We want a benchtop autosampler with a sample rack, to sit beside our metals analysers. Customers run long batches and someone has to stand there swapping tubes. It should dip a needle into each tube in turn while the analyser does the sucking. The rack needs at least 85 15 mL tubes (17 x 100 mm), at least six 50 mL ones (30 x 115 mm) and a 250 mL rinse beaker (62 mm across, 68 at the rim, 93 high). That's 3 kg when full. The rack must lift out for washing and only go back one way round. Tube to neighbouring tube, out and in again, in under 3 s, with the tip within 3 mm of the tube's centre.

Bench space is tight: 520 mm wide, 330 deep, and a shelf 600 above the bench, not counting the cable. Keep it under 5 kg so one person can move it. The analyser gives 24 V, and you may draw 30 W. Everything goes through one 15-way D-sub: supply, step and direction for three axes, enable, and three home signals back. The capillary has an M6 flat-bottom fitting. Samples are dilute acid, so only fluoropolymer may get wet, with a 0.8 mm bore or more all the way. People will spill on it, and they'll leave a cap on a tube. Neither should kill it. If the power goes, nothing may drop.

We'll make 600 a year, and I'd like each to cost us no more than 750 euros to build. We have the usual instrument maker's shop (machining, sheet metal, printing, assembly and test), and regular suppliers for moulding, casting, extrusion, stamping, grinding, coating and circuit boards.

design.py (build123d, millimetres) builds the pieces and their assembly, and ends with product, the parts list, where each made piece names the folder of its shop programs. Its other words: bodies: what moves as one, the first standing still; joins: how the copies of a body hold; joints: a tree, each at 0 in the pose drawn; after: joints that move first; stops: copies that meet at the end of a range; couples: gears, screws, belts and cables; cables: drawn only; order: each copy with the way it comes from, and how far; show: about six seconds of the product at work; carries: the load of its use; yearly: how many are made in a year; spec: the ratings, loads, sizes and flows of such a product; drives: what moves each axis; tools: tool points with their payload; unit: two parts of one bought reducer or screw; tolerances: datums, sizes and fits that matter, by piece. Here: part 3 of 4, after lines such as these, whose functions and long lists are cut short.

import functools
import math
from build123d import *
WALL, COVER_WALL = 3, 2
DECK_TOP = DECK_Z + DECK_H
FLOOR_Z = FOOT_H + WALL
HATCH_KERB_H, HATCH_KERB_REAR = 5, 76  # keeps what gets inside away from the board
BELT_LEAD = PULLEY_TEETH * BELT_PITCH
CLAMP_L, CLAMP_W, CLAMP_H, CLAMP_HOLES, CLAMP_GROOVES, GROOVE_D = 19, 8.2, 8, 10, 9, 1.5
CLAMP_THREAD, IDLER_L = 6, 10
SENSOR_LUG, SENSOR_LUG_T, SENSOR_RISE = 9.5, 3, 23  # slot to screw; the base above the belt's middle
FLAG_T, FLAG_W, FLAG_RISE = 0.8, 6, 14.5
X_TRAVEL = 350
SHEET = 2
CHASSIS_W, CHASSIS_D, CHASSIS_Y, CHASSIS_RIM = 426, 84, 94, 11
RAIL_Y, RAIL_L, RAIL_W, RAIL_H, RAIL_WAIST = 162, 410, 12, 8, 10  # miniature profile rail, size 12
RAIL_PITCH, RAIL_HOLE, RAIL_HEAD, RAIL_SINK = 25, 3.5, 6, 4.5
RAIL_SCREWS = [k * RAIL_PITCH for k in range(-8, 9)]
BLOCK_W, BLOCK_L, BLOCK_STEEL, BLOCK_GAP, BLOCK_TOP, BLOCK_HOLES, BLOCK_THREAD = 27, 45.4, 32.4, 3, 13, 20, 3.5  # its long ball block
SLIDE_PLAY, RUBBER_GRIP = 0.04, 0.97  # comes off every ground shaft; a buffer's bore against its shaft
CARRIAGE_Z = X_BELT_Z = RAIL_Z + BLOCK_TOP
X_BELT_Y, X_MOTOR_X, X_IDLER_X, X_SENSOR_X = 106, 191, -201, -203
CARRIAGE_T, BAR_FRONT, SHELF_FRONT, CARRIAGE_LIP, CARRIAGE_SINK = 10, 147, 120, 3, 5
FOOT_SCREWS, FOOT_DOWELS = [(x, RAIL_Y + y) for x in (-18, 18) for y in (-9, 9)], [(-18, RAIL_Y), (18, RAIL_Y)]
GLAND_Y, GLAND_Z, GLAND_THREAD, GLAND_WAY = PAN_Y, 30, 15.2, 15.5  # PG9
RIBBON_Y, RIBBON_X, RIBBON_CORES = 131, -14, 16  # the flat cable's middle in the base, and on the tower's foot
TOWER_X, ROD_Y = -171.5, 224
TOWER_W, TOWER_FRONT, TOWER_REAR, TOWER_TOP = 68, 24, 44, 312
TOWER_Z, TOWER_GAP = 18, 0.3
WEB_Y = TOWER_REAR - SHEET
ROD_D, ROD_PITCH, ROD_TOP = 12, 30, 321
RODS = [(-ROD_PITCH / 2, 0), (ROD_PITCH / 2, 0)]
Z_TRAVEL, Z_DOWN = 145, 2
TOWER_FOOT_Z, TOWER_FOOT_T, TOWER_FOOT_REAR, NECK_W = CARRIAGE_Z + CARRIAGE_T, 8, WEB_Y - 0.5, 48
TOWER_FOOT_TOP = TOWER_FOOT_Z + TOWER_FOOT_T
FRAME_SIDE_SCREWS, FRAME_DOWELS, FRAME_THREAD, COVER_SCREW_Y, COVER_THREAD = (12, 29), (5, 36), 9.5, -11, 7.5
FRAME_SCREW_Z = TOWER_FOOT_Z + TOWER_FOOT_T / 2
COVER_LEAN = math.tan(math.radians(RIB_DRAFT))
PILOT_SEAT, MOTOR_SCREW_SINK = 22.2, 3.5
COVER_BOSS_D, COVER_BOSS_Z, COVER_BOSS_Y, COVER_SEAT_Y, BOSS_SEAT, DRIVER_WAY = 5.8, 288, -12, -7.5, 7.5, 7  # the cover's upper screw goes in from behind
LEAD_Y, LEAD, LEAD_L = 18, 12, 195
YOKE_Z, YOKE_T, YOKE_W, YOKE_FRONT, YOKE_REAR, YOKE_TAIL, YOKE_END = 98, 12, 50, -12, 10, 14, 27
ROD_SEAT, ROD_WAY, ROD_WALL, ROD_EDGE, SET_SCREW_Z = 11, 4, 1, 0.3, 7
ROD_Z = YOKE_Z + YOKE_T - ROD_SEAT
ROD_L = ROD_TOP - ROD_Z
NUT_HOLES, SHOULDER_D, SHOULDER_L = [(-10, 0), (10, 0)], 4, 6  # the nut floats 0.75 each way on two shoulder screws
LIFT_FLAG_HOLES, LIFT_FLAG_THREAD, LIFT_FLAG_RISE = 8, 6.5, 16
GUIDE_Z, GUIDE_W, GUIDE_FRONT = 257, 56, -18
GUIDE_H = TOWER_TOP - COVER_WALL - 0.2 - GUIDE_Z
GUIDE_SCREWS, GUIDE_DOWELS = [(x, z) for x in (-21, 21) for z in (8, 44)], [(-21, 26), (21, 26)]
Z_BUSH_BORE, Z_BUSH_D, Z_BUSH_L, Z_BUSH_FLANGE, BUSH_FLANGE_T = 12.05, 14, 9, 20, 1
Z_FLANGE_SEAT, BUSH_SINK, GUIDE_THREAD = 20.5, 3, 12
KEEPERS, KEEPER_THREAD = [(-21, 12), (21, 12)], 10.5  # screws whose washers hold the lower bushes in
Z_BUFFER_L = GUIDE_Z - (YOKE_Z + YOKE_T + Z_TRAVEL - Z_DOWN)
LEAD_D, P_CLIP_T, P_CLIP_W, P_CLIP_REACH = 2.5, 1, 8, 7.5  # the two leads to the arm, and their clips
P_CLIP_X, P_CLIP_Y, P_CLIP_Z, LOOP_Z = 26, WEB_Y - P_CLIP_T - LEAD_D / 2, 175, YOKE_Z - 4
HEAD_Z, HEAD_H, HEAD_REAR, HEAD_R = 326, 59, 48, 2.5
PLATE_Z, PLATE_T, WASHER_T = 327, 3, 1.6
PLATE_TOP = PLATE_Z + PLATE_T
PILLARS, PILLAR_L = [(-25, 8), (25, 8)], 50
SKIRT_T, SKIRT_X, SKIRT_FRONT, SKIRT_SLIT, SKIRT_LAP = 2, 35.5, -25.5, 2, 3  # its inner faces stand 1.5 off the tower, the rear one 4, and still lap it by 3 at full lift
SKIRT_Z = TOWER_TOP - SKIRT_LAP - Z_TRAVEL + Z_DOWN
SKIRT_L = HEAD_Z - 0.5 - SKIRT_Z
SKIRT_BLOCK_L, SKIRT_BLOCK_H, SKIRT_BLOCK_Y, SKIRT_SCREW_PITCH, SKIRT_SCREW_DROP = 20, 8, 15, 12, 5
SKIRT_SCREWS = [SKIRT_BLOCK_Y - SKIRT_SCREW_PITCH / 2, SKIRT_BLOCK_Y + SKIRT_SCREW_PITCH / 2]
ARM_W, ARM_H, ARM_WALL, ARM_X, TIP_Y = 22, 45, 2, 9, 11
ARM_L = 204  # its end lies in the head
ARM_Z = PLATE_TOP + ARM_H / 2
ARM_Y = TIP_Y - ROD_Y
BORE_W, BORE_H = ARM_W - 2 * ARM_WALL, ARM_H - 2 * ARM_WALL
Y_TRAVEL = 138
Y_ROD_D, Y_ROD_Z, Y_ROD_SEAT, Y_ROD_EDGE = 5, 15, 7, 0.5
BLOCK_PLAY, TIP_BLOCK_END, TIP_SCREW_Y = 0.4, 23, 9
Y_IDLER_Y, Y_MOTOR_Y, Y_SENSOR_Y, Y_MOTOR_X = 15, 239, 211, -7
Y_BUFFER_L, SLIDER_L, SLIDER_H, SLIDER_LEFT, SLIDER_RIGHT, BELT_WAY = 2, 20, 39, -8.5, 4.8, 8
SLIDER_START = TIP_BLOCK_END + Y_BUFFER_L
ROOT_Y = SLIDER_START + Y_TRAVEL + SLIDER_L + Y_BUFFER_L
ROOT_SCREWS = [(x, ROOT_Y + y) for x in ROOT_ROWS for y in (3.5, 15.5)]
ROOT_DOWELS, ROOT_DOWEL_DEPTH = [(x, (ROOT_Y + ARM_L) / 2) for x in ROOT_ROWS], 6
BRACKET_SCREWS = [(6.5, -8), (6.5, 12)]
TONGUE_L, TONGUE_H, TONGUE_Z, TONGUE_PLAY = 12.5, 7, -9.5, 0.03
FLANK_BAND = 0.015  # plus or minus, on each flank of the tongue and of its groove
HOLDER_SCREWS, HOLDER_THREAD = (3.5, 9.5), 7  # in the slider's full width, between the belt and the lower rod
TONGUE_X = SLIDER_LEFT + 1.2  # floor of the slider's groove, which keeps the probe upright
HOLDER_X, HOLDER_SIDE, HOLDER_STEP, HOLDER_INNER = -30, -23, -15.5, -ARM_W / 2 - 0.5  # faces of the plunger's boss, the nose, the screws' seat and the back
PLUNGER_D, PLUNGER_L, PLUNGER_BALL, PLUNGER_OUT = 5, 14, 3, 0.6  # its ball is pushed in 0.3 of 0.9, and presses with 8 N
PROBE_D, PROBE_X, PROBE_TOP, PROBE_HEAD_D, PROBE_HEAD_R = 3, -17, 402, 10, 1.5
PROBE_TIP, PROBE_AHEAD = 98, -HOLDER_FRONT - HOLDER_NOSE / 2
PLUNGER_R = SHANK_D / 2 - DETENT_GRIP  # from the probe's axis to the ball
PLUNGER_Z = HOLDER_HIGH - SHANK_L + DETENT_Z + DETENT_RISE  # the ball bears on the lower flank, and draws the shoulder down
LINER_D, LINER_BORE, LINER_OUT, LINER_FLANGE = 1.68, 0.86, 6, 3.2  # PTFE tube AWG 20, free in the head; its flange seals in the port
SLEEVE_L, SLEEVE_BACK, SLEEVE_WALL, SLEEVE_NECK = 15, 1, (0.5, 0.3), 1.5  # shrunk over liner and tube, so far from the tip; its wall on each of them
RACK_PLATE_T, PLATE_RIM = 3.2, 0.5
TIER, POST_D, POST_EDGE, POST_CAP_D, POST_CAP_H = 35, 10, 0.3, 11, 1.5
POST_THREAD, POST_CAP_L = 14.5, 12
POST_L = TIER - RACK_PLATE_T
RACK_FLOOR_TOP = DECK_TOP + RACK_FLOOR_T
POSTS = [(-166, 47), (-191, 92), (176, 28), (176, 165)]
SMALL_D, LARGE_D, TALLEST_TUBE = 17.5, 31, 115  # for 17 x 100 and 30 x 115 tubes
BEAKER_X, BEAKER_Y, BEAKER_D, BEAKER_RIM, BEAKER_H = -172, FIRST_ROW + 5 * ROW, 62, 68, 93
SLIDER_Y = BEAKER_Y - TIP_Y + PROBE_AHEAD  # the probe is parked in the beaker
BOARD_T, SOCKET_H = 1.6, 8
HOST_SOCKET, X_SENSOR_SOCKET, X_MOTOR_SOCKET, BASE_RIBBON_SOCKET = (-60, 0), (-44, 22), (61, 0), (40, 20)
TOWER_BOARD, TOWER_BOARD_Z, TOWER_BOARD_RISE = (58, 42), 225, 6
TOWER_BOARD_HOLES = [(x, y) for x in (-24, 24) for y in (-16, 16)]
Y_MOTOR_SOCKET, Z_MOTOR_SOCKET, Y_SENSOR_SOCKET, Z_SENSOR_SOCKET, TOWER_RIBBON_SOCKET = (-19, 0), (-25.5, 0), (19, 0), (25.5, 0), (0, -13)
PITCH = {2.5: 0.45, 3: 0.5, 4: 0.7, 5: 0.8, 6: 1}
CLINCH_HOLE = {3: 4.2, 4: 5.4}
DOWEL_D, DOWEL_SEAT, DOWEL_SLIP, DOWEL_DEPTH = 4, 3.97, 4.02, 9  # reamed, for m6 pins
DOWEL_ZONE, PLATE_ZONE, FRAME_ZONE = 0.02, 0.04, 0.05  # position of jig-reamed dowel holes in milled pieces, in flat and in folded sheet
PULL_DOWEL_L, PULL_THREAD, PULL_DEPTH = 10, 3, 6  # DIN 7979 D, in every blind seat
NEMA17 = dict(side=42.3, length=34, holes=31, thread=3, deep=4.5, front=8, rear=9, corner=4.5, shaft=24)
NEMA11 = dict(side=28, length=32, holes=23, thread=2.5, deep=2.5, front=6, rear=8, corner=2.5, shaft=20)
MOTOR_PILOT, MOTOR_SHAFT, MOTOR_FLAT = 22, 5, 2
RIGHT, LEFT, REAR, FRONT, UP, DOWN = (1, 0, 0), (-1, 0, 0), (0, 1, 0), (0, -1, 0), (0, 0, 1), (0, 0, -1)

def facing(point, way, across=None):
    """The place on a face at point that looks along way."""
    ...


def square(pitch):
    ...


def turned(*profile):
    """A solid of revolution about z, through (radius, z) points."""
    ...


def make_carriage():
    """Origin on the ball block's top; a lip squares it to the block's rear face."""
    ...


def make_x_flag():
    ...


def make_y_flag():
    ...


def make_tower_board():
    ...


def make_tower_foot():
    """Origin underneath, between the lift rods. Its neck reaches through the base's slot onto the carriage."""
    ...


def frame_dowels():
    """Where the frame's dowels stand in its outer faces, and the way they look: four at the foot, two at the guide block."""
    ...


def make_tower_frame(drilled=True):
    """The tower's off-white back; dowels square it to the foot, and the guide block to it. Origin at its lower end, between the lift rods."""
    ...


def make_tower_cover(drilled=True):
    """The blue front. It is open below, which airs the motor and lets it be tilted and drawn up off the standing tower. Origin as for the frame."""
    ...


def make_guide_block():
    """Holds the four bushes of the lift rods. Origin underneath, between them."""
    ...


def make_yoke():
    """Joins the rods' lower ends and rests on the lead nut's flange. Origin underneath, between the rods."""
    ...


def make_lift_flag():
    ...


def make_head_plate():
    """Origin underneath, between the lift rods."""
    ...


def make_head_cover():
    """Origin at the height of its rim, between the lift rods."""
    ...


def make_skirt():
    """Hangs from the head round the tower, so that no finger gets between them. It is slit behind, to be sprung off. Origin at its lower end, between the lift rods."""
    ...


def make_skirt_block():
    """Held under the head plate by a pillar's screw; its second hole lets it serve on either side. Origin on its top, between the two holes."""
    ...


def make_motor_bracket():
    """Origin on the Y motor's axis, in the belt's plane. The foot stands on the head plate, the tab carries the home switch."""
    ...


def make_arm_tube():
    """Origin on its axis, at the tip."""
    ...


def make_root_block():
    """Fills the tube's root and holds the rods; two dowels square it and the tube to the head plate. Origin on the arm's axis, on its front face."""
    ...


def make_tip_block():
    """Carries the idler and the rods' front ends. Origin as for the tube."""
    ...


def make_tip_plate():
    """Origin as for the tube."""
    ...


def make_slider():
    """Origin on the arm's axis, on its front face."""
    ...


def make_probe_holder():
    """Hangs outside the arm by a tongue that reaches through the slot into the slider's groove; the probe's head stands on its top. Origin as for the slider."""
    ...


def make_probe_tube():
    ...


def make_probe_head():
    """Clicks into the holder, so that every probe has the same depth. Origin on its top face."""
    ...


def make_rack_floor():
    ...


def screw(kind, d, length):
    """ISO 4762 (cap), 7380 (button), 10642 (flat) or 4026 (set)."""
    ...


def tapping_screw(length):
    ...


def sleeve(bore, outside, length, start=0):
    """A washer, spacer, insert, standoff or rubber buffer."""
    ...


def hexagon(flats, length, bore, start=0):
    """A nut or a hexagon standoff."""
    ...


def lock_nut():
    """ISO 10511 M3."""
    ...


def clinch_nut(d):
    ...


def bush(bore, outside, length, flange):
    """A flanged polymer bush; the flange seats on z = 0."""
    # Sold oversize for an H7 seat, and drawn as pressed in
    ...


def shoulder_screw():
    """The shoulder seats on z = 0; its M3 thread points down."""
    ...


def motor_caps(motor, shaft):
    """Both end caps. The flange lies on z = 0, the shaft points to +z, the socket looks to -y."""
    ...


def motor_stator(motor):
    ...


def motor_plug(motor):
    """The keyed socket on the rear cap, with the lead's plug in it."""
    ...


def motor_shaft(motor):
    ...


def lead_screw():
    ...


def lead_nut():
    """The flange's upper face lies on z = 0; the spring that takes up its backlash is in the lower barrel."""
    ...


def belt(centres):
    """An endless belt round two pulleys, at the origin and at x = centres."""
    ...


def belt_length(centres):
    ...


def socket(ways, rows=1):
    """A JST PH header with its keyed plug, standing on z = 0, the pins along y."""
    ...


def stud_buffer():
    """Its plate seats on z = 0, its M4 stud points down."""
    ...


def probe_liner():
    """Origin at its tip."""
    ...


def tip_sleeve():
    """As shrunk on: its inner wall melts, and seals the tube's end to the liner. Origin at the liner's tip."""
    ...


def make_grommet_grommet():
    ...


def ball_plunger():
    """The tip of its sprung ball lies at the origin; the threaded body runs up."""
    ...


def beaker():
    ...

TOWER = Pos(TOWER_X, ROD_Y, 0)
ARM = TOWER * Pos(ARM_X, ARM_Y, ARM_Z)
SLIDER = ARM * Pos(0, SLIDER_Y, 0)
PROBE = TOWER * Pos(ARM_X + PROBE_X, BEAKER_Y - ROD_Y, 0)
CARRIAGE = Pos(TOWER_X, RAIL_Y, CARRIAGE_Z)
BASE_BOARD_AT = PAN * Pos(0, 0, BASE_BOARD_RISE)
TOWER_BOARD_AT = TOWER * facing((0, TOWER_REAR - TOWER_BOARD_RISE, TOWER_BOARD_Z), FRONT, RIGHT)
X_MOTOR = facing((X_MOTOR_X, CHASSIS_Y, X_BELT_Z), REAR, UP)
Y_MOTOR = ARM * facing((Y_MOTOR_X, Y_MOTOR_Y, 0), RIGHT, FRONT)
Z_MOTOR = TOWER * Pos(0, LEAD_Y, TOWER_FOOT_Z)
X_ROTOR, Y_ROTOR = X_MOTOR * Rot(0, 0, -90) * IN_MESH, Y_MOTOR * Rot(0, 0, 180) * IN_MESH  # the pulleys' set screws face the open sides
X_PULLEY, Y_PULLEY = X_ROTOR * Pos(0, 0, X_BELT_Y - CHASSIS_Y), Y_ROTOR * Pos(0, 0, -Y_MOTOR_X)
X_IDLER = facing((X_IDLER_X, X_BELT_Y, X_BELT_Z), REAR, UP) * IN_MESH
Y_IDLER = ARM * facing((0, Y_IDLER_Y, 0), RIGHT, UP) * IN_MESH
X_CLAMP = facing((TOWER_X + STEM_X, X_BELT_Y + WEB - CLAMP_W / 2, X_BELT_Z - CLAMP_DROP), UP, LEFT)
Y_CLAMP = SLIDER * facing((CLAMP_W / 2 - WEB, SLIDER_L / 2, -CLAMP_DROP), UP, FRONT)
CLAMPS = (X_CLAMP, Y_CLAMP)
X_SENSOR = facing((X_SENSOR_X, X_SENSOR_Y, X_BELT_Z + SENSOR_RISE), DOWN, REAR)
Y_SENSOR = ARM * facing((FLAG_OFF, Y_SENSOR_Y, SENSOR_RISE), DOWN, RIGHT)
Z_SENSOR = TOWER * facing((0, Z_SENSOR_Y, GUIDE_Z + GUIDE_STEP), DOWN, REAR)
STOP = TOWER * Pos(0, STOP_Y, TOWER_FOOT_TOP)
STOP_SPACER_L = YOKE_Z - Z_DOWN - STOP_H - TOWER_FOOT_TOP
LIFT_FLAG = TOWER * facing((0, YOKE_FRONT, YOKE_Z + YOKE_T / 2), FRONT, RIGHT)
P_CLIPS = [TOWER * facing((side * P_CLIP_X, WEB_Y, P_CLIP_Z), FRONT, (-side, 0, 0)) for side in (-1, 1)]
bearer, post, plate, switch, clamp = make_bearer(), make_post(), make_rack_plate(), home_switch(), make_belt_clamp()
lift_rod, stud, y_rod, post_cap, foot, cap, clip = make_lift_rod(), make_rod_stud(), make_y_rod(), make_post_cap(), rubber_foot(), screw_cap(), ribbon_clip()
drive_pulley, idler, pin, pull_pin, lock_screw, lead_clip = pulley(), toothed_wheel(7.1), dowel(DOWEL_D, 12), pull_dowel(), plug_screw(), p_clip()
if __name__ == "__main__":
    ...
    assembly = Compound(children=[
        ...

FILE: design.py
        *[at * turned((1.5, -5), (2.5, -5), (2.5, -4.5), (3.5, -4.5), (3.5, 4.5), (2.5, 4.5), (2.5, 5), (1.5, 5)) for at in (X_IDLER, Y_IDLER)],  # Idler bearing
        *[at * Pos(0, 0, IDLER_L / 2) * sleeve(3.2, 7, 0.5) for at in (X_IDLER, Y_IDLER)],  # Idler washer
        X_IDLER * Pos(0, 0, -IDLER_L / 2 - 5) * sleeve(3.2, 6, 5),  # Idler spacer-1
        X_IDLER * Pos(0, 0, IDLER_L / 2 + 0.5) * screw("button", 3, 20),  # X idler screw-1
        facing((X_IDLER_X, CHASSIS_Y, X_BELT_Z), FRONT) * clinch_nut(3),  # Idler nut-1
        facing((X_IDLER_X, X_BELT_Y, X_BELT_Z), FRONT, RIGHT) * belt(X_MOTOR_X - X_IDLER_X),  # X belt-1
        *[at * switch for at in (X_SENSOR, Y_SENSOR, Z_SENSOR)],  # Home switch
        *[at * facing((SENSOR_LUG, 0, -SHEET), DOWN) * screw("button", 3, 10) for at in (X_SENSOR, Y_SENSOR)],  # Switch screw
        *[at * Pos(SENSOR_LUG, 0, SENSOR_LUG_T) * Rot(0, 0, 30) * lock_nut() for at in (X_SENSOR, Y_SENSOR)],  # Switch nut
        Z_SENSOR * Pos(SENSOR_LUG, 0, SENSOR_LUG_T) * screw("button", 3, 10),  # Lift switch screw-1
        CARRIAGE * make_carriage(),  # Carriage-1
        *[CARRIAGE * Pos(x, y, CARRIAGE_T - CARRIAGE_SINK) * screw("cap", 3, 8) for x, y in square(BLOCK_HOLES)],  # Carriage screw
        *[Pos(TOWER_X + x, y, TOWER_FOOT_Z - 7) * pin for x, y in FOOT_DOWELS],  # Dowel
        Pos(TOWER_X + 2, RIBBON_Y, TOWER_FOOT_Z) * clip,  # Ribbon clip-2
        *[at * clamp for at in CLAMPS],  # Belt clamp
        *[at * facing((side * CLAMP_HOLES / 2, CLAMP_W / 2 + FLAG_T, 0), REAR) * screw("button", 2.5, 14) for at in CLAMPS for side in (-1, 1)],  # Clamp screw
        X_CLAMP * facing((0, CLAMP_W / 2 + FLAG_T, 0), FRONT, RIGHT) * make_x_flag(),  # X flag-1
        TOWER * Pos(0, 0, TOWER_FOOT_Z) * make_tower_foot(),  # Tower foot-1
        *[Pos(TOWER_X + x, y, TOWER_FOOT_TOP) * screw("flat", 4, 16) for x, y in FOOT_SCREWS],  # Tower screw
        TOWER * Pos(RIBBON_X, 7 - TOWER_FRONT, TOWER_FOOT_TOP) * Rot(0, 0, 90) * clip,  # Ribbon clip-3
        Z_MOTOR * motor_caps(NEMA17, 8),  # Z motor caps-1
        Z_MOTOR * motor_stator(NEMA17),  # Z motor stator-1
        Z_MOTOR * motor_plug(NEMA17),  # Z motor plug-1
        Z_MOTOR * lead_screw(),  # Lead screw-1
        TOWER * Pos(0, LEAD_Y, YOKE_Z) * lead_nut(),  # Lead nut-1
        *[Z_MOTOR * Pos(x, y, TOWER_FOOT_T - MOTOR_SCREW_SINK) * screw("cap", 3, 8) for x, y in square(NEMA17["holes"])],  # Z motor screw
        STOP * Pos(0, 0, 9) * screw("set", 4, 16),  # Stop stud-1
        STOP * sleeve(4, 8, STOP_SPACER_L),  # Stop spacer-1
        STOP * Pos(0, 0, STOP_SPACER_L) * stud_buffer(),  # Lift stop-1
        TOWER * Pos(0, 0, TOWER_Z) * make_tower_frame(),  # Tower frame-1
        *[TOWER * facing((side * TOWER_W / 2, y, FRAME_SCREW_Z), (side, 0, 0)) * screw("button", 4, 10) for side in (-1, 1) for y in FRAME_SIDE_SCREWS],  # Frame screw
        *[TOWER * facing(at, -Vector(out)) * pull_pin for at, out in frame_dowels()],  # Frame dowel
        *[at * Pos(P_CLIP_REACH, 0, -SHEET) * turned((0, 0), (1.5, 0), (1.5, 9.64), (1.14, 10), (0, 10)) for at in P_CLIPS],  # Clip stud
        *[at * lead_clip for at in P_CLIPS],  # Lead clip
        *[at * Pos(P_CLIP_REACH, 0, 2 * P_CLIP_T) * lock_nut() for at in P_CLIPS],  # Clip nut
        *[TOWER_BOARD_AT * Pos(x, y, -TOWER_BOARD_RISE) * sleeve(3, CLINCH_HOLE[3], TOWER_BOARD_RISE) for x, y in TOWER_BOARD_HOLES],  # Frame standoff
        TOWER_BOARD_AT * make_tower_board(),  # Tower board-1
        *[TOWER_BOARD_AT * Pos(x, y, BOARD_T) * screw("button", 3, 6) for x, y in TOWER_BOARD_HOLES],  # Tower board screw
        *[TOWER_BOARD_AT * Pos(x, y, BOARD_T) * socket(4) for x, y in (Y_MOTOR_SOCKET, Z_MOTOR_SOCKET)],  # Motor socket
        *[TOWER_BOARD_AT * Pos(x, y, BOARD_T) * socket(3) for x, y in (Y_SENSOR_SOCKET, Z_SENSOR_SOCKET)],  # Switch socket
        TOWER * Pos(0, 0, GUIDE_Z) * make_guide_block(),  # Guide block-1
        *[TOWER * facing((x, TOWER_REAR, GUIDE_Z + z), REAR) * screw("button", 4, 12) for x, z in GUIDE_SCREWS],  # Guide screw
        *[TOWER * facing((x, y, z), way) * bush(Z_BUSH_BORE, Z_BUSH_D, Z_BUSH_L, Z_BUSH_FLANGE) for z, way in ((GUIDE_Z + BUSH_FLANGE_T, DOWN), (GUIDE_Z + GUIDE_H - BUSH_SINK, UP)) for x, y in RODS],  # Z bush
        *[TOWER * facing((x, y, GUIDE_Z), DOWN) * sleeve(4.3, 9, 0.8) for x, y in KEEPERS],  # Keeper washer
        *[TOWER * facing((x, y, GUIDE_Z - 0.8), DOWN) * screw("button", 4, 10) for x, y in KEEPERS],  # Keeper screw
        *[TOWER * Pos(x, y, GUIDE_Z + GUIDE_H - BUSH_SINK + BUSH_FLANGE_T) * sleeve(11.5, Z_BUSH_FLANGE, 2.5) for x, y in RODS],  # Wiper
        TOWER * Pos(0, 0, TOWER_Z) * make_tower_cover(),  # Tower cover-1
        *[TOWER * facing((side * (TOWER_W / 2 + COVER_SCREW_Y * COVER_LEAN), COVER_SCREW_Y, FRAME_SCREW_Z), (side, 0, 0)) * screw("button", 3, 8) for side in (-1, 1)],  # Cover screw
        TOWER * facing((0, COVER_SEAT_Y, COVER_BOSS_Z), REAR) * tapping_screw(13),  # Boss screw-1
        TOWER * Pos(0, 0, YOKE_Z) * make_yoke(),  # Yoke-1
        *[TOWER * facing((x, LEAD_Y + y, YOKE_Z), DOWN) * shoulder_screw() for x, y in NUT_HOLES],  # Nut screw
        *[TOWER * facing((x, y, YOKE_Z), DOWN) * make_grommet_grommet() for x, y in RODS],  # Grommet
        LIFT_FLAG * make_lift_flag(),  # Lift flag-1
        *[LIFT_FLAG * Pos(side * LIFT_FLAG_HOLES / 2, 0, FLAG_T) * screw("button", 2.5, 6) for side in (-1, 1)],  # Flag screw
        *[TOWER * facing((x, -(ROD_D - SLIDE_PLAY) / 2 - 6, YOKE_Z + SET_SCREW_Z), FRONT) * screw("set", 4, 6) for x, _ in RODS],  # Rod screw
        *[TOWER * Pos(x, y, YOKE_Z + YOKE_T) * sleeve(ROD_D * RUBBER_GRIP, 16, Z_BUFFER_L) for x, y in RODS],  # Z buffer
        *[TOWER * Pos(x, y, ROD_Z) * lift_rod for x, y in RODS],  # Lift rod
        *[TOWER * Pos(x, y, ROD_TOP) * stud for x, y in RODS],  # Rod stud
        *[TOWER * Pos(x, y, z) * sleeve(8.4, 16, WASHER_T) for z in (PLATE_Z - WASHER_T, PLATE_TOP) for x, y in RODS],  # Rod washer
        *[TOWER * Pos(x, y, PLATE_TOP + WASHER_T) * hexagon(13, 4, 8) for x, y in RODS],  # Rod nut
        TOWER * Pos(0, 0, PLATE_Z) * make_head_plate(),  # Head plate-1
        *[TOWER * Pos(x, y, PLATE_TOP) * hexagon(5.5, PILLAR_L, 3) for x, y in PILLARS],  # Pillar
        *[TOWER * Pos(x, SKIRT_BLOCK_Y, PLATE_Z) * Rot(0, 0, 0 if x > 0 else 180) * make_skirt_block() for x, _ in PILLARS],  # Skirt block
        *[TOWER * facing((x, y, PLATE_Z - SKIRT_BLOCK_H), DOWN) * screw("button", 3, 16) for x, y in PILLARS],  # Pillar screw
        TOWER * Pos(0, 0, SKIRT_Z) * make_skirt(),  # Skirt-1
        *[TOWER * facing((side * (SKIRT_X + SKIRT_T), y, PLATE_Z - SKIRT_SCREW_DROP), (side, 0, 0)) * screw("button", 3, 6) for side in (-1, 1) for y in SKIRT_SCREWS],  # Skirt screw
        TOWER * Pos(0, 0, HEAD_Z) * make_head_cover(),  # Head cover-1
        *[TOWER * Pos(x, y, PLATE_TOP + PILLAR_L + COVER_WALL) * screw("button", 3, 8) for x, y in PILLARS],  # Head screw
        ARM * Pos(0, Y_MOTOR_Y, 0) * make_motor_bracket(),  # Motor bracket-1
        *[ARM * Pos(x, Y_MOTOR_Y + y, SHEET - ARM_H / 2) * screw("button", 3, 5) for x, y in BRACKET_SCREWS],  # Bracket screw
        Y_MOTOR * motor_caps(NEMA11, MOTOR_SHAFT),  # Y motor caps-1
        Y_MOTOR * motor_stator(NEMA11),  # Y motor stator-1
        Y_MOTOR * motor_plug(NEMA11),  # Y motor plug-1
        Y_ROTOR * motor_shaft(NEMA11),  # Y motor shaft-1
        *[Y_MOTOR * Pos(x, y, SHEET) * screw("cap", 2.5, 4) for x, y in square(NEMA11["holes"])],  # Y motor screw
        ARM * make_arm_tube(),  # Arm tube-1
        ARM * Pos(0, ROOT_Y, 0) * make_root_block(),  # Root block-1
        *[ARM * facing((x, y, PLATE_Z - ARM_Z), DOWN) * screw("flat", 3, 12) for x, y in ROOT_SCREWS],  # Arm screw
        *[ARM * Pos(x, y, PLATE_Z - ARM_Z) * pull_pin for x, y in ROOT_DOWELS],  # Arm dowel
        ARM * make_tip_block(),  # Tip block-1
        *[ARM * facing((-ARM_W / 2, TIP_SCREW_Y, side * Y_ROD_Z), LEFT) * screw("flat", 3, 8) for side in (-1, 1)],  # Tip screw
        ARM * make_tip_plate(),  # Tip plate-1
        Y_IDLER * Pos(0, 0, IDLER_L / 2 + 0.5) * screw("button", 3, 14),  # Y idler screw-1
        *[ARM * facing((0, TIP_BLOCK_END - Y_ROD_SEAT + 0.1, side * Y_ROD_Z), REAR) * y_rod for side in (-1, 1)],  # Y rod
        *[ARM * facing((0, y, -Y_ROD_Z), REAR) * sleeve(Y_ROD_D * RUBBER_GRIP, 8, Y_BUFFER_L) for y in (TIP_BLOCK_END, ROOT_Y - Y_BUFFER_L)],  # Y buffer
        ARM * facing((0, Y_IDLER_Y, 0), RIGHT, REAR) * belt(Y_MOTOR_Y - Y_IDLER_Y),  # Y belt-1
        SLIDER * make_slider(),  # Slider-1
        Y_CLAMP * facing((0, CLAMP_W / 2, 0), REAR, LEFT) * make_y_flag(),  # Y flag-1
        SLIDER * make_probe_holder(),  # Probe holder-1
        *[SLIDER * facing((HOLDER_STEP, y, TONGUE_Z), LEFT) * screw("button", 2.5, 14) for y in HOLDER_SCREWS],  # Holder screw

        SLIDER * facing((PROBE_X - PLUNGER_R, -PROBE_AHEAD, PLUNGER_Z), LEFT) * ball_plunger(),  # Ball plunger-1
        PROBE * Pos(0, 0, PROBE_TIP + LINER_OUT) * make_probe_tube(),  # Probe tube-1
        PROBE * Pos(0, 0, PROBE_TIP) * probe_liner(),  # Probe liner-1
        PROBE * Pos(0, 0, PROBE_TIP) * tip_sleeve(),  # Tip sleeve-1
        PROBE * Pos(0, 0, PROBE_TOP) * make_probe_head(),  # Probe head-1
        Pos(0, 0, DECK_TOP) * make_rack_floor(),  # Rack floor-1
        *[Pos(0, 0, RACK_FLOOR_TOP + POST_L + tier * TIER) * plate for tier in (0, 1)],  # Rack plate
        *[Pos(x, y, RACK_FLOOR_TOP + tier * TIER) * post for tier in (0, 1) for x, y in POSTS],  # Post
        *[facing((x, y, DECK_TOP), DOWN) * screw("flat", 4, 16) for x, y in POSTS],  # Rack screw
        *[Pos(x, y, RACK_FLOOR_TOP + POST_L + RACK_PLATE_T / 2 + 10) * screw("set", 4, 20) for x, y in POSTS],  # Rack stud
        *[Pos(x, y, RACK_FLOOR_TOP + 2 * TIER) * post_cap for x, y in POSTS],  # Post cap
        Pos(BEAKER_X, BEAKER_Y, RACK_FLOOR_TOP) * beaker(),  # Beaker-1
    ])


# ---------------------------------------------------------------- product
def point(place, x=0, y=0, z=0):
    return [round(v, 2) for v in (place * Pos(x, y, z)).position]


def way(place, direction=UP):
    return [round(v, 4) for v in Vector(point(place, *Vector(direction) * 1000)).sub(place.position).normalized()]


def every(name, count, first=1):
    return [f"{name}-{n}" for n in range(first, first + count)]


def made(name, material, finish, **more):
    return {name: {"folder": name.lower().replace(" ", "_"), "material": material, "finish": finish, **more}}


def unit(name, material, finish, grams, threads=None):
    return {"bought": name, "material": material, "finish": finish, "grams": grams, **({"threads": threads} if threads else {})}


def thread(d, start, end, male=False, pitch=None):
    return {"male": male, "d": d, "pitch": pitch or PITCH[d], "from": list(start), "to": list(end)}


def stepper(axis, name, motor, caps, stator):
    holes = [thread(motor["thread"], (x, y, 0), (x, y, -motor["deep"])) for x, y in square(motor["holes"])]
    return {f"{axis} motor caps": unit(name, "die-cast aluminium", "aluminium", caps, holes),
            f"{axis} motor stator": unit(name, "laminated steel", "black paint", stator),
            f"{axis} motor plug": unit(name, "PA6", "white plastic", 0.5)}


def dowel_holes(zone, places):
    return {"features": [{"at": list(at), "size": "H7", "position": zone} for at in places]}


def flanks(width):
    """The two faces of the holder's tongue, or of its groove in the slider."""
    return {"features": [{"at": [(SLIDER_LEFT + TONGUE_X) / 2, TONGUE_L / 2, TONGUE_Z + side * width / 2], "place": FLANK_BAND} for side in (-1, 1)]}


def put(names, direction=None, travel=None):
    return {"put": names if isinstance(names, list) else [names], **({"from": list(direction), "travel": travel} if direction else {})}


def group(name, direction, travel, *steps):
    """Built aside, then put in as one."""
    return [{"group": name, "steps": list(steps)}, put(f"@{name}", direction, travel)]


def motor_parts(axis):
    return [f"{axis} motor {part}-1" for part in ("caps", "stator", "plug", "shaft")]


def belt_steps(axis, number, direction, travel):
    """The slack belt is laid round its two loose wheels, and the three go in together."""
    wheels = [f"Pulley-{number}", f"Idler wheel-{number}", f"Idler bearing-{number}"]
    return group(f"{axis.lower()} belt", direction, travel, put(wheels), {"put": [f"{axis} belt-1"], "in_place": "wound"})


def pulley_screws(pulley_at, number):
    return [put(screw, way(pulley_at, side), 10) for screw, side in zip(every("Pulley screw", 2, 2 * number - 1), (RIGHT, REAR))]


def laid(body, radius, *corners):
    """A cable's points: it runs straight between corners and rounds each of them."""
    corners = [Vector(c) for c in corners]
    ways = [(b - a).normalized() for a, b in zip(corners, corners[1:])]
    points = [(corners[0], ways[0])]
    for corner, before, after in zip(corners[1:], ways, ways[1:]):
        reach = radius * math.tan(math.radians(before.get_angle(after)) / 2)
        points += [(corner - before * reach, before), (corner + after * reach, after)]
    points.append((corners[-1], ways[-1]))
    return [[body, [round(v, 2) for v in p], [round(v, 3) for v in w]] for p, w in points]


def cable(d, finish, *runs):
    return {"d": d, "finish": finish, "through": [p for run in runs for p in run]}


def on_tower(*corners):
    return [point(TOWER, *c) for c in corners]


def on_base_board(socket_at, rise=0):
    return point(BASE_BOARD_AT, *socket_at, BOARD_T + SOCKET_H + rise)


def on_tower_board(socket_at, rise=0):
    return point(TOWER_BOARD_AT, *socket_at, BOARD_T + SOCKET_H + rise)


def hanging_lead(socket_at, side, *in_head):
    """From the tower board to its clip, down in a loop of 8 diameters' radius that follows the lift, then up through a hollow rod."""
    bend, clip, rod = 3.2 * LEAD_D, Vector(side * P_CLIP_X, P_CLIP_Y, LOOP_Z), Vector(side * ROD_PITCH / 2, 0, LOOP_Z)
    x, y, z = on_tower_board(socket_at, 9)
    down = laid("tower", bend, on_tower_board(socket_at), (x, y, z), (x, y, z - TOWER_BOARD[1] / 2), *on_tower((clip.X, clip.Y, P_CLIP_Z + 9), clip))
    loop = [["tower", point(TOWER, *(clip + rod) / 2 + Vector(DOWN) * (rod - clip).length / 2), way(TOWER, rod - clip)]]
    return cable(LEAD_D, "grey rubber", down, loop, laid("lift", bend, *on_tower(rod, *in_head)))


def ribbon_core(off):
    """A core of the flat cable, so far from its middle: over kerb and chassis rim, round the rolling loop, over the foot and up the tower's back."""
    bend, turn_x, tower_x, ramp = 3, 14, RIBBON_X + off, BAR_FRONT - ROD_Y - 2.4
    low, high, rim, neck = FLOOR_Z + SHEET + 1.7, TOWER_FOOT_Z + 1.7, FLOOR_Z + CHASSIS_RIM + 2, TOWER_FOOT_TOP + 1.7
    (x, start_y, start_z), y = point(BASE_BOARD_AT, BASE_RIBBON_SOCKET[0] - off, BASE_RIBBON_SOCKET[1] + 6, BOARD_T + 1), RIBBON_Y + off
    over_rim = [(x, *c) for c in ((start_y, start_z), (HATCH_KERB_REAR - 5, start_z), (HATCH_KERB_REAR - 5, rim), (CHASSIS_Y + 6, rim), (CHASSIS_Y + 6, low), (y, low))]
    loop = [["base", [turn_x + (high - low) / 2, y, (low + high) / 2], list(UP)], ["base", [turn_x, y, high], list(LEFT)]]
    over_foot = [(tower_x, *c) for c in ((y - ROD_Y, high), (ramp, high), (ramp, neck), (WEB_Y - 3, neck), (WEB_Y - 3, YOKE_Z))]
    to_board = [point(TOWER_BOARD_AT, off, TOWER_RIBBON_SOCKET[1] - drop, BOARD_T + 1) for drop in (62, 6)]
    return cable(0.9, "light grey plastic", laid("base", bend, *over_rim, (turn_x, y, low)), loop, laid("tower", bend, *on_tower((6, y - ROD_Y, high), *over_foot), *to_board))


def coil(*points):
    points = [Vector(p) for p in points]
    return [["base", list(p), [round(v, 3) for v in (b - a).normalized()]] for a, p, b in zip(points, points[1:], points[2:])]


X_FROM_LEFT = TOWER_X + X_TRAVEL / 2
X_RANGE, Z_RANGE = [-X_FROM_LEFT, X_TRAVEL - X_FROM_LEFT], [-Z_DOWN, Z_TRAVEL - Z_DOWN]
Y_RANGE = [SLIDER_START - SLIDER_Y, SLIDER_START + Y_TRAVEL - SLIDER_Y]
PROBE_AT = point(PROBE, z=PROBE_TIP)
CLEAR_OF_RACK = RACK_FLOOR_TOP + TALLEST_TUBE + 7.5 - PROBE_TIP  # the lift that takes the tip over every tube
BELT_RATIO = 360 / BELT_LEAD

X_STEPPER, Y_STEPPER = "NEMA stepper motor 17, 42 x 34, D shaft 5, 0.26 N m, 1.3 A, with socket", "NEMA stepper motor 11, 28 x 32, D shaft 5, 0.06 N m, 0.67 A, with socket"
Z_STEPPER = f"lead screw stepper motor 17 x 34, Tr8 x 12, {LEAD_L} long, 0.26 N m, 1.3 A, with a sprung two-eared acetal nut of 10 mN m drag"
X_GUIDE = f"profile rail and carriage miniature 12, long, {RAIL_L} long, 3.72 kN"
IDLER, FOOT, GLAND_NAME = "toothed idler GT2, 20 teeth, on two stainless ball bearings, bore 3", "rubber foot 15 x 10, screw hole M3, 5 kg", "brass cable gland PG9, low form, cable 4 to 8 mm"
D_SUB, RING_TERMINAL = "D-sub plug DA-15 in a metal hood with locking screws", "crimp ring terminal M3, red, 0.5-1.5 mm2"
PULL_DOWEL = f"pull dowel DIN 7979 D, {DOWEL_D} m6 x {PULL_DOWEL_L}, tapped M{PULL_THREAD}, hardened stainless steel"
OFF_WHITE, RACK_GREY = "#d9dde0", "#98a1a8"
ALUMINIUM, SHEET_ALUMINIUM, ACETAL, STAINLESS = "aluminium 6061-T6", "aluminium 5052-H32", "acetal (POM)", "stainless steel 304"

PIECES = {
    **made("Shell", "ABS", f"{OFF_WHITE} plastic"), **made("Deck", "ABS", f"{OFF_WHITE} plastic"), **made("Badge", "PET", "#15161c plastic"),
    **made("Service pan", SHEET_ALUMINIUM, "aluminium"), **made("Chassis", SHEET_ALUMINIUM, "aluminium"),
    **made("Base board", "FR4", "green plastic"), **made("Tower board", "FR4", "green plastic"),
    **made("Bearer", SHEET_ALUMINIUM, "aluminium"), **made("Rail bed", "aluminium 6063-T6", "aluminium"), **made("Carriage", ALUMINIUM, "aluminium"), **made("Belt clamp", ALUMINIUM, "aluminium"),
    **made("X flag", STAINLESS, "stainless steel"), **made("Y flag", STAINLESS, "stainless steel"), **made("Lift flag", STAINLESS, "stainless steel"),
    **made("Tower foot", ALUMINIUM, "aluminium"), **made("Tower frame", SHEET_ALUMINIUM, f"{OFF_WHITE} paint"), **made("Tower cover", "ABS", "#9fb5dc plastic"),
    **made("Guide block", ACETAL, "white plastic"), **made("Yoke", ALUMINIUM, "aluminium"),
    **made("Lift rod", STAINLESS, "ground steel"), **made("Rod stud", "brass C360", "brass"),
    **made("Head plate", SHEET_ALUMINIUM, "aluminium"), **made("Head cover", "ABS", f"{OFF_WHITE} plastic"), **made("Skirt", "ABS", f"{OFF_WHITE} plastic"), **made("Skirt block", ALUMINIUM, "aluminium"), **made("Motor bracket", SHEET_ALUMINIUM, "aluminium"),
    **made("Arm tube", "aluminium 6063-T6", f"{OFF_WHITE} paint"), **made("Root block", ALUMINIUM, "aluminium"), **made("Tip block", ALUMINIUM, "aluminium"),
    **made("Tip plate", SHEET_ALUMINIUM, f"{OFF_WHITE} paint"), **made("Y rod", "stainless steel 303", "ground steel"),
    **made("Slider", ACETAL, "white plastic"), **made("Probe holder", ACETAL, "#c9cdd0 plastic"),
    **made("Probe tube", "stainless steel 316", "black paint"), **made("Probe head", "PVC", "#55585c plastic"),  # the tube's black is a PTFE coat
    **made("Rack floor", "PP", f"{RACK_GREY} plastic"), **made("Rack plate", "PP", f"{RACK_GREY} plastic"),
    **made("Post", "PVC", "#8a949c plastic", threads=[thread(4, (0, 0, 0), (0, 0, POST_THREAD)), thread(4, (0, 0, POST_L), (0, 0, POST_L - POST_THREAD))]),
    **made("Post cap", "PVC", f"{RACK_GREY} plastic", threads=[thread(4, (0, 0, -2), (0, 0, -POST_CAP_L), male=True)]),
    **stepper("X", X_STEPPER, NEMA17, 53, 163), "X motor shaft": unit(X_STEPPER, "stainless steel 303", "ground steel", 4),
    **stepper("Y", Y_STEPPER, NEMA11, 19, 87), "Y motor shaft": unit(Y_STEPPER, "stainless steel 303", "ground steel", 3.5),
    **stepper("Z", Z_STEPPER, NEMA17, 53, 163), "Lead screw": unit(Z_STEPPER, STAINLESS, "rolled steel", 67),
    "Lead nut": unit(Z_STEPPER, ACETAL, "black plastic", 3),
    "Pulley": unit("toothed drive pulley with hub, 2 mm pitch, 20 teeth, bore 5", "aluminium 6061", "aluminium", 6, [thread(3, (2.5, 0, 8), (8, 0, 8)), thread(3, (0, 2.5, 8), (0, 8, 8))]),
    "Idler wheel": unit(IDLER, "aluminium 6061", "aluminium", 2.2), "Idler bearing": unit(IDLER, "stainless steel 440C", "stainless steel", 1.6),
    "Idler spacer": unit("aluminium spacer 3.2 x 6 x 5", "aluminium", "aluminium", 0.3),
    "X belt": unit(f"timing belt round-tooth 2 mm, 6 wide, endless, {belt_length(X_MOTOR_X - X_IDLER_X)} long", "rubber CR", "black rubber", 6.5),
    "Y belt": unit(f"timing belt round-tooth 2 mm, 6 wide, endless, {belt_length(Y_MOTOR_Y - Y_IDLER_Y)} long", "rubber CR", "black rubber", 3.9),
    "X rail": unit(X_GUIDE, "bearing steel", "ground steel", 267),
    "Ball block": unit(X_GUIDE, "bearing steel", "ground steel", 54, [thread(3, (x, y, BLOCK_TOP), (x, y, BLOCK_TOP - BLOCK_THREAD)) for x, y in square(BLOCK_HOLES)]),
    "Z bush": unit("flanged plain bush 12 x 14 x 9, flange 20, plastic", "filled pa6 with solid lubricant", "dark grey plastic", 0.8),
    "Nut screw": unit("shoulder screw 4 x 6, M3, 12.9", "alloy steel 12.9", "blackened steel", 1.7, [thread(3, (0, 0, -1.5), (0, 0, -7), male=True)]),
    **{name: unit(PULL_DOWEL, "stainless steel 420", "ground steel", 0.6, [thread(PULL_THREAD, (0, 0, 0), (0, 0, PULL_DEPTH))]) for name in ("Frame dowel", "Arm dowel")},
    "Z buffer": unit("rubber buffer ring for a 12 shaft", "rubber NBR", "black rubber", 0.4),
    "Y buffer": unit("rubber buffer ring for a 5 shaft", "rubber NBR", "black rubber", 0.1),
    "Grommet": unit("rubber grommet for a 4 mm hole, 4 x 2.5, 1 mm panel", "rubber NBR", "black rubber", 0.1), "Wiper": unit("felt ring 11.5 x 20 x 2.5", "felt", "grey felt", 0.1),
    "Lift stop": unit("rubber foot with stud 15 x 10, M4 x 10, 9 kg", "rubber", "black rubber", 3.9, [thread(4, (0, 0, 0), (0, 0, -10), male=True)]),
    "Stop spacer": unit("aluminium round spacer M4 x 20, threaded, outside 8", "aluminium", "aluminium", 2.2, [thread(4, (0, 0, 0), (0, 0, STOP_SPACER_L))]),
    "Screen terminal": unit(RING_TERMINAL, "copper, tinned", "tin", 0.42), "Terminal sleeve": unit(RING_TERMINAL, "pvc", "red plastic", 0.08),
    "Home switch": unit("slotted optical switch with amplifier, 5 V 20 mA, gap 3.2, with a lug for one screw and a three-core lead", "PC", "black plastic", 1),
    "Host socket": unit("JST PHD 16-way header with its plug, 3 A", "PA6", "white plastic", 1.2),
    "Motor socket": unit("JST PH 4-way header with its plug, 2 A", "PA6", "white plastic", 0.5), "Switch socket": unit("JST PH 3-way header with its plug, 2 A", "PA6", "white plastic", 0.4),
    "Ribbon clip": unit("self-adhesive clip for flat cable 17 wide", "PA6", "white plastic", 0.5),
    "Lead clip": unit("nylon P-clip 2.5 mm, 8 wide, M3, black", "PA6", "black plastic", 0.3),
    "Gland": unit(GLAND_NAME, "brass", "nickel", 14, [thread(GLAND_THREAD, (0, 0, 0), (0, 0, -8), True, 1.41)]), "Gland seal": unit(GLAND_NAME, "rubber NBR", "black rubber", 0.5),
    "Gland nut": unit("brass lock nut PG9", "brass", "nickel", 2.4, [thread(GLAND_THREAD, (0, 0, -WALL), (0, 0, -WALL - 2.8), pitch=1.41)]),
    "Plug hood": unit(D_SUB, "zinc", "zinc steel", 32), "Plug shell": unit(D_SUB, "steel", "nickel", 3), "Plug screw": unit(D_SUB, "steel", "#7a4526 paint", 4),
    "Hood screw": unit(D_SUB, "steel", "#7a4526 paint", 0.5, [thread(2.5, (0, 0, 0), (0, 0, -12), male=True)]), "Hood nut": unit(D_SUB, "steel", "#7a4526 paint", 0.3, [thread(2.5, (0, 0, 0), (0, 0, 2))]),
    "Foot": unit(FOOT, "rubber", "#c4c2bc rubber", 1.5), "Foot washer": unit(FOOT, "steel", "zinc steel", 0.4),
    "Screw cap": unit("soft cap for a 9 mm hole, flat head 12.4", "TPE", f"{OFF_WHITE} plastic", 0.2),
    "Pillar": unit("hexagon standoff M3 x 50, female-female, 5.5 across flats, aluminium", "aluminium", "aluminium", 3, [thread(3, (0, 0, 0), (0, 0, 8)), thread(3, (0, 0, PILLAR_L), (0, 0, PILLAR_L - 8))]),
    "Ball plunger": unit("ball plunger M5 x 14, socket, stainless, 6 to 12 N", "stainless steel 303", "stainless steel", 1.8,
                         [thread(PLUNGER_D, (0, 0, PLUNGER_OUT), (0, 0, PLUNGER_OUT + PLUNGER_L), male=True)]),
    "Probe liner": unit("PTFE tube AWG 20, 1.68 x 0.86, flanged at one end, cut to length", "PTFE", "white plastic", 1),
    "Tip sleeve": unit(f"dual-wall heat-shrink tube, PTFE with a melting FEP lining, 3.2 to 1.6, cut {SLEEVE_L} long", "PTFE", "white plastic", 0.1),
    "Beaker": unit("beaker 250 mL, tall form, polypropylene", "PP", "clear", 21),
    "Rod washer": {"bought": "ISO7089 M8", "finish": "blackened steel"},
    "Rear foot": {"bought": "FOOT 16x4"}, "X buffer": {"bought": "FOOT 12x6"},
    **{name: {"bought": standard, **({"finish": "stainless steel"} if standard.startswith("ISO") else {})} for standard, names in {
        "ISO4762 M2.5x4": ["Y motor screw"], "ISO4762 M3x6": ["X motor screw"], "ISO4762 M3x8": ["Z motor screw", "Rail screw", "Carriage screw"], "ISO4762 M4x12": ["Deck screw"],
        "ISO7380 M2.5x6": ["Flag screw"], "ISO7380 M2.5x14": ["Clamp screw", "Holder screw"],
        "ISO7380 M3x5": ["Screen screw", "Bracket screw"], "ISO7380 M3x6": ["Base board screw", "Tower board screw", "Skirt screw"],
        "ISO7380 M3x8": ["Cover screw", "Head screw"], "ISO7380 M3x16": ["Pillar screw"], "ISO7380 M3x10": ["Switch screw", "Lift switch screw"], "ISO7380 M3x14": ["Y idler screw"], "ISO7380 M3x20": ["X idler screw"],
        "ISO7380 M4x8": ["Bed screw"], "ISO7380 M4x10": ["Frame screw", "Keeper screw"], "ISO7380 M4x12": ["Guide screw"],
        "ISO10642 M3x8": ["Tip screw"], "ISO10642 M3x12": ["Arm screw"], "ISO10642 M4x16": ["Chassis screw", "Tower screw", "Rack screw"],
        "ISO4026 M3x5": ["Pulley screw"], "ISO4026 M4x6": ["Rod screw"], "ISO4026 M4x16": ["Stop stud"], "ISO4026 M4x20": ["Rack stud"],
        "TAPPING 2.9x9.5": ["Pan screw"], "TAPPING 2.9x13": ["Foot screw", "Boss screw"],
        "INSERT M4x8": ["Deck insert"], "CLINCH M3": ["Idler nut", "Screen nut"], "CLINCH M4": ["Chassis nut"], "STANDOFF M3x8": ["Pan standoff"], "STANDOFF M3x6": ["Frame standoff"], "STUD M3x10": ["Clip stud"],
        "ISO2338 4x12": ["Dowel"],
        "ISO7089 M3": ["Idler washer"], "ISO7089 M4": ["Keeper washer"], "ISO10511 M3": ["Switch nut", "Clip nut"], "ISO4035 M8x1": ["Rod nut"]}.items() for name in names},
}

# Set screws, idler screws, shoulder screws, studs, the ball plunger and the rods' nuts go in with medium threadlocker.
# The rods' nuts take 4 N m, where the brass bears 10; a collet holds the stud by its spigot, before this is bonded.
ARM_STEPS = [
    put("Root block-1"), put(every("Y rod", 2), FRONT, 20), put("Y buffer-2", FRONT, 180), put("Slider-1", FRONT, 160), put("Y buffer-1", FRONT, 20),
    *group("tip", FRONT, 20, put("Tip block-1"), put("Tip plate-1", FRONT, 10)),
    *belt_steps("Y", 2, RIGHT, 25), put("Idler washer-2", RIGHT, 10), put("Y idler screw-1", RIGHT, 25),
    put("Belt clamp-2", RIGHT, 20), put("Y flag-1", RIGHT, 10), put(every("Clamp screw", 2, 3), RIGHT, 25),
    put("Arm tube-1", FRONT, ARM_L + 10), put(every("Tip screw", 2), LEFT, 15), put("Probe holder-1", LEFT, 15), put(every("Holder screw", 2), LEFT, 25)]
HEAD_STEPS = [
    put("Head plate-1"), put(every("Rod washer", 2), DOWN, 10), put(every("Rod stud", 2), DOWN, 20), put(every("Rod washer", 2, 3), UP, 15), put(every("Rod nut", 2), UP, 15),
    put(every("Pillar", 2), UP, 15), put(every("Skirt block", 2), DOWN, 10), put(every("Pillar screw", 2), DOWN, 25),
    *group("bracket", UP, 60, put("Motor bracket-1"), put("Home switch-2", DOWN, 10), put("Switch screw-2", UP, 15), put("Switch nut-2", DOWN, 6)), put(every("Bracket screw", 2), UP, 55),
    *group("arm", FRONT, 90, *ARM_STEPS), put(every("Arm dowel", 2), DOWN, 15), put(every("Arm screw", 4), DOWN, 20),
    put(motor_parts("Y"), LEFT, 60), *pulley_screws(Y_PULLEY, 2), put(every("Y motor screw", 4), RIGHT, 40),
    put("Head cover-1", UP, 70), put(every("Head screw", 2), UP, 15)]
TOWER_STEPS = [
    put("Tower foot-1"), put("Ribbon clip-3", UP, 10), put(["Z motor caps-1", "Z motor stator-1", "Z motor plug-1", "Lead screw-1"], DOWN, LEAD_L + 10),
    put(every("Z motor screw", 4), UP, 20), put("Stop stud-1", UP, 15), put("Stop spacer-1", UP, 15), put("Lift stop-1", UP, 15),
    *group("yoke", UP, LEAD_L - 10, put("Yoke-1"), put("Lead nut-1", DOWN, 15), put(every("Nut screw", 2), DOWN, 20),
           put(every("Grommet", 2), DOWN, 10), put("Lift flag-1", FRONT, 10), put(every("Flag screw", 2), FRONT, 15)),
    *group("frame", REAR, 60, put("Tower frame-1"), put(every("Frame standoff", 4) + every("Clip stud", 2), REAR, 15), put(every("Lead clip", 2), FRONT, 50), put(every("Clip nut", 2), FRONT, 50),
           *group("tower board", FRONT, 50, put("Tower board-1"), put(every("Motor socket", 2, 2) + every("Switch socket", 2, 2), FRONT, 10)), put(every("Tower board screw", 4), FRONT, 50)),
    put(every("Frame dowel", 2), LEFT, 15), put(every("Frame dowel", 2, 3), RIGHT, 15), put(every("Frame screw", 2), LEFT, 20), put(every("Frame screw", 2, 3), RIGHT, 20),
    *group("guide", FRONT, 70, put("Guide block-1"), put(every("Z bush", 2), DOWN, 20), put(every("Z bush", 2, 3), UP, 20), put(every("Wiper", 2), UP, 10),
           put(every("Keeper washer", 2), DOWN, 10), put(every("Keeper screw", 2), DOWN, 15), put("Home switch-3", DOWN, 15), put("Lift switch screw-1", DOWN, 25)),
    put(every("Frame dowel", 2, 5), REAR, 15), put(every("Guide screw", 4), REAR, 20), put(every("Z buffer", 2), FRONT, 40),
    # The bushes set the rods' pitch: the studs are bonded into rods that already stand in them, and the glue's gap takes up what differs.
    put(every("Lift rod", 2), UP, ROD_L), put(every("Rod screw", 2), FRONT, 20),
    put("Tower cover-1", FRONT, 30), put("Cover screw-1", LEFT, 15), put("Cover screw-2", RIGHT, 15), put("Boss screw-1", REAR, 75),
    # While the studs are bonded, the skirt stands lower on the tower and leaves the rods' ends open.
    put("Skirt-1", UP, SKIRT_L), *group("head", UP, 20, *HEAD_STEPS), put(every("Skirt screw", 2), LEFT, 15), put(every("Skirt screw", 2, 3), RIGHT, 15)]
UNDER_BLOCK = [f"Rail screw-{n}" for n, x in enumerate(RAIL_SCREWS, 1) if abs(x - TOWER_X) < (BLOCK_L + RAIL_HEAD) / 2]
CHASSIS_STEPS = [
    put("Chassis-1"), put(every("Chassis nut", 2) + ["Ribbon clip-1"], UP, 70), put("Idler nut-1", FRONT, 10), put("Screen nut-1", REAR, 10),
    put(["Screen terminal-1", "Terminal sleeve-1"], FRONT, 10), put("Screen screw-1", FRONT, 15),
    put(motor_parts("X"), FRONT, 40), put(every("X motor screw", 4), REAR, 90), put("Idler spacer-1", REAR, 90),
    *belt_steps("X", 1, REAR, 90), put("Idler washer-1", REAR, 90), put("X idler screw-1", REAR, 90), *pulley_screws(X_PULLEY, 1),
    put("Home switch-1", RIGHT, 20), put("Switch screw-1", UP, 15), put("Switch nut-1", DOWN, 6),
    put("Rail bed-1", UP, 60), put(every("Bed screw", 2), DOWN, 15), put(["X rail-1", "Ball block-1"], UP, 40),
    put([copy for copy in every("Rail screw", len(RAIL_SCREWS)) if copy not in UNDER_BLOCK], UP, 30),
    {**put(UNDER_BLOCK, UP, 30), "aside": {"Ball block-1": [4 * RAIL_PITCH, 0, 0]}}, put("X buffer-1", RIGHT, 10), put("X buffer-2", LEFT, 10),
    {"group": "carriage", "steps": [put("Carriage-1"), put(every("Dowel", 2) + ["Ribbon clip-2"], UP, 20)]}, {"put": ["@carriage"], "path": [[0, 8, 0], [0, 0, 50]]},
    put(every("Carriage screw", 4), UP, 20), put("Belt clamp-1", FRONT, 25), put("X flag-1", RIGHT, 40), put(every("Clamp screw", 2), FRONT, 25)]
RACK_STEPS = [  # built from the top: the smooth caps lie on the bench, and the posts are turned onto them
    put("Rack plate-2"), put(every("Post cap", 4), UP, 20), put(every("Post", 4, 5), DOWN, 20), put(every("Rack stud", 4), DOWN, 20), put("Rack plate-1", DOWN, 20),
    put(every("Post", 4), DOWN, 20), put("Rack floor-1", DOWN, 10), put(every("Rack screw", 4), DOWN, 25)]

HOST_COIL = [(-236, 40, 30), (-265, 40, 30), (-303, 37, 19), (-326, 8, 13), (-321, -34, 14), (-300, -57, 7), (-271, -63, 4.5), (-247, -44, 4.5), (-239, -4, 4.5), (-235, 34, 4.5),
             (-238, 66, 4.5), (-263, 85, 4.5), (-294, 76, 9), (-324, 56, 16), (-340, 24, 13), (-332, -12, 5), (-303, -40, 4.5), (-258, -58, 13), (-226, -37, 12), (-225, 20, 5),
             (-226, 62, 6), (-229, 97, 15), (-247, 125, 27), (-274, 130, 30), (-299, 123, 25)]

product = {
    "name": "Benchtop autosampler with sample rack",
    "yearly": 600,
    "pieces": PIECES,
    "bodies": {
        "base": [],
        "x rotor": ["X motor shaft-1", "Pulley-1", *every("Pulley screw", 2)],
        "x idler": ["Idler wheel-1"],
        "tower": ["Ball block-1", "Carriage-1", *every("Carriage screw", 4), *every("Dowel", 2), *every("Ribbon clip", 2, 2), "Belt clamp-1", *every("Clamp screw", 2), "X flag-1",
                  "Tower foot-1", *every("Tower screw", 4), *every("Frame dowel", 6), *every("Clip stud", 2), *every("Lead clip", 2), *every("Clip nut", 2),
                  "Z motor caps-1", "Z motor stator-1", "Z motor plug-1", *every("Z motor screw", 4), "Stop stud-1", "Stop spacer-1", "Lift stop-1", "Tower frame-1", *every("Frame screw", 4), *every("Frame standoff", 4),
                  "Tower board-1", *every("Tower board screw", 4), *every("Motor socket", 2, 2), *every("Switch socket", 2, 2), "Guide block-1", *every("Guide screw", 4), *every("Z bush", 4),
                  *every("Keeper washer", 2), *every("Keeper screw", 2), *every("Wiper", 2), "Home switch-3", "Lift switch screw-1", "Tower cover-1", *every("Cover screw", 2), "Boss screw-1"],
        "z screw": ["Lead screw-1"],
        "lift": ["Lead nut-1", "Yoke-1", *every("Nut screw", 2), *every("Rod washer", 4), *every("Arm dowel", 2), "Lift flag-1", *every("Arm screw", 4), *every("Y motor screw", 4), "Skirt-1", *every("Skirt block", 2), *every("Skirt screw", 4),
                 *[copy for name in ("Grommet", "Flag screw", "Rod screw", "Z buffer", "Lift rod", "Rod stud", "Rod nut", "Pillar", "Pillar screw", "Head screw", "Bracket screw", "Tip screw", "Y rod", "Y buffer") for copy in every(name, 2)],
                 "Head plate-1", "Head cover-1", "Motor bracket-1", "Y motor caps-1", "Y motor stator-1", "Y motor plug-1", "Home switch-2", "Switch screw-2", "Switch nut-2",
                 "Arm tube-1", "Root block-1", "Tip block-1", "Tip plate-1", "Idler bearing-2", "Idler washer-2", "Y idler screw-1", "Y belt-1"],
        "y rotor": ["Y motor shaft-1", "Pulley-2", *every("Pulley screw", 2, 3)],
        "y idler": ["Idler wheel-2"],
        "slider": ["Slider-1", "Belt clamp-2", *every("Clamp screw", 2, 3), "Y flag-1", "Probe holder-1", *every("Holder screw", 2), "Ball plunger-1", "Probe tube-1", "Probe liner-1", "Tip sleeve-1", "Probe head-1"],
    },
    "joins": [
        *[[copy, host, "press"] for copies, host in (
            (every("Deck insert", 4), "Shell-1"), (every("Screw cap", 4), "Deck-1"), (every("Pan standoff", 4), "Service pan-1"), (every("Chassis nut", 2) + ["Idler nut-1", "Screen nut-1"], "Chassis-1"),
            (every("Dowel", 2), "Carriage-1"), (every("Frame dowel", 4), "Tower foot-1"), (every("Arm dowel", 2), "Root block-1"),
            (every("Frame standoff", 4) + every("Clip stud", 2), "Tower frame-1"), (every("Z bush", 4) + every("Frame dowel", 2, 5), "Guide block-1"),
            (["Z buffer-1"], "Lift rod-1"), (["Z buffer-2"], "Lift rod-2"), (every("Y buffer", 2), "Y rod-1"), (every("Grommet", 2), "Yoke-1")) for copy in copies],
        *[[f"Rod stud-{n}", f"Lift rod-{n}", "glue"] for n in (1, 2)],  # retaining compound, which leaves the thin ground tube round
        ["Probe head-1", "Probe tube-1", "glue"], *[["Tip sleeve-1", copy, "press"] for copy in ("Probe tube-1", "Probe liner-1")],
        ["Badge-1", "Shell-1", "glue"], ["Tip plate-1", "Tip block-1", "glue"], ["Ribbon clip-1", "Chassis-1", "glue"], ["Ribbon clip-2", "Carriage-1", "glue"], ["Ribbon clip-3", "Tower foot-1", "glue"],
        *[[f"Rear foot-{n}", f"Bearer-{n}", "glue"] for n in (1, 2)], *[[copy, "Chassis-1", "glue"] for copy in every("X buffer", 2)],
        *[[copy, "Base board-1", "solder"] for copy in ("Host socket-1", "Motor socket-1", "Switch socket-1")],
        *[[copy, "Tower board-1", "solder"] for copy in every("Motor socket", 2, 2) + every("Switch socket", 2, 2)],
        ["Rack floor-1", "Deck-1", "rests"], ["Beaker-1", "Rack floor-1", "rests"],
    ],
    "joints": [
        # Nothing locks X and Y: the host lifts the probe before it moves them
        {"name": "x", "type": "slide", "on": "base", "moves": "tower", "at": point(CARRIAGE), "axis": list(RIGHT), "range": X_RANGE, "after": {"z": CLEAR_OF_RACK}},
        {"name": "z", "type": "slide", "on": "tower", "moves": "lift", "at": point(TOWER, z=GUIDE_Z), "axis": list(UP), "range": Z_RANGE},
        {"name": "y", "type": "slide", "on": "lift", "moves": "slider", "at": point(SLIDER), "axis": list(REAR), "range": Y_RANGE, "after": {"z": CLEAR_OF_RACK}},
        {"name": "x rotor", "type": "hinge", "on": "base", "moves": "x rotor", "at": point(X_MOTOR), "axis": list(FRONT)},
        {"name": "x idler", "type": "hinge", "on": "base", "moves": "x idler", "at": point(X_IDLER), "axis": list(FRONT)},
        {"name": "z screw", "type": "hinge", "on": "tower", "moves": "z screw", "at": point(Z_MOTOR), "axis": list(DOWN)},
        {"name": "y rotor", "type": "hinge", "on": "lift", "moves": "y rotor", "at": point(Y_MOTOR), "axis": list(RIGHT)},
        {"name": "y idler", "type": "hinge", "on": "lift", "moves": "y idler", "at": point(Y_IDLER), "axis": list(RIGHT)},
    ],
    "stops": [
        {"joint": "x", "at": X_RANGE[0], "between": ["Carriage-1", "X buffer-1"]}, {"joint": "x", "at": X_RANGE[1], "between": ["Carriage-1", "X buffer-2"]},
        {"joint": "z", "at": Z_RANGE[0], "between": ["Yoke-1", "Lift stop-1"]}, {"joint": "z", "at": Z_RANGE[1], "between": ["Z buffer-1", "Z bush-1"]},
        {"joint": "y", "at": Y_RANGE[0], "between": ["Slider-1", "Y buffer-1"]}, {"joint": "y", "at": Y_RANGE[1], "between": ["Slider-1", "Y buffer-2"]},
    ],
    "couples": [
        {"follows": "x rotor", "drive": "x", "ratio": BELT_RATIO, "between": ["Pulley-1", "Belt clamp-1"], "belt": "X belt-1"},
        {"follows": "x idler", "drive": "x rotor", "between": ["Idler wheel-1", "Pulley-1"], "belt": "X belt-1"},
        {"follows": "z screw", "drive": "z", "ratio": 360 / LEAD, "between": ["Lead screw-1", "Lead nut-1"], "unit": True},
        {"follows": "y rotor", "drive": "y", "ratio": BELT_RATIO, "between": ["Pulley-2", "Belt clamp-2"], "belt": "Y belt-1"},
        {"follows": "y idler", "drive": "y rotor", "between": ["Idler wheel-2", "Pulley-2"], "belt": "Y belt-1"},
    ],
    # Peak is the holding torque at the driver's current; rated is half of it, and a third on Z, which turns at 800 rpm.
    # X needs 6 N for the block's seals, the belt and 1.5 m/s2, Z 25 N for weight, bushes, wipers, the nut's drag and 2 m/s2, Y under 2 N.
    # Without power, at most 17 mN m try to turn the lift's screw; the motor's detent and the nut's drag hold 22.
    "drives": [
        {"joint": "x", "by": ["X motor stator-1", "X motor shaft-1"], "rated": 20, "peak": 40, "speed": 300},
        {"joint": "z", "by": ["Z motor stator-1", "Lead screw-1"], "rated": 28, "peak": 84, "speed": 160},
        {"joint": "y", "by": ["Y motor stator-1", "Y motor shaft-1"], "rated": 4.5, "peak": 9, "speed": 250},
    ],
    "tolerances": {
        "Tower foot": dowel_holes(DOWEL_ZONE, [(side * (TOWER_W / 2 - PULL_DOWEL_L / 2), y, TOWER_FOOT_T / 2) for side in (-1, 1) for y in FRAME_DOWELS]),
        "Tower frame": dowel_holes(FRAME_ZONE, [(side * (TOWER_W - SHEET) / 2, y, FRAME_SCREW_Z - TOWER_Z) for side in (-1, 1) for y in FRAME_DOWELS]),
        "Head plate": dowel_holes(PLATE_ZONE, [(ARM_X + x, ARM_Y + y, PLATE_T / 2) for x, y in ROOT_DOWELS]),
        "Arm tube": dowel_holes(DOWEL_ZONE, [(x, y, (ARM_WALL - ARM_H) / 2) for x, y in ROOT_DOWELS]),
        "Root block": dowel_holes(DOWEL_ZONE, [(x, y - ROOT_Y, (ROOT_DOWEL_DEPTH - BORE_H) / 2) for x, y in ROOT_DOWELS]),
        "Slider": flanks(TONGUE_H), "Probe holder": flanks(TONGUE_H - TONGUE_PLAY),
    },
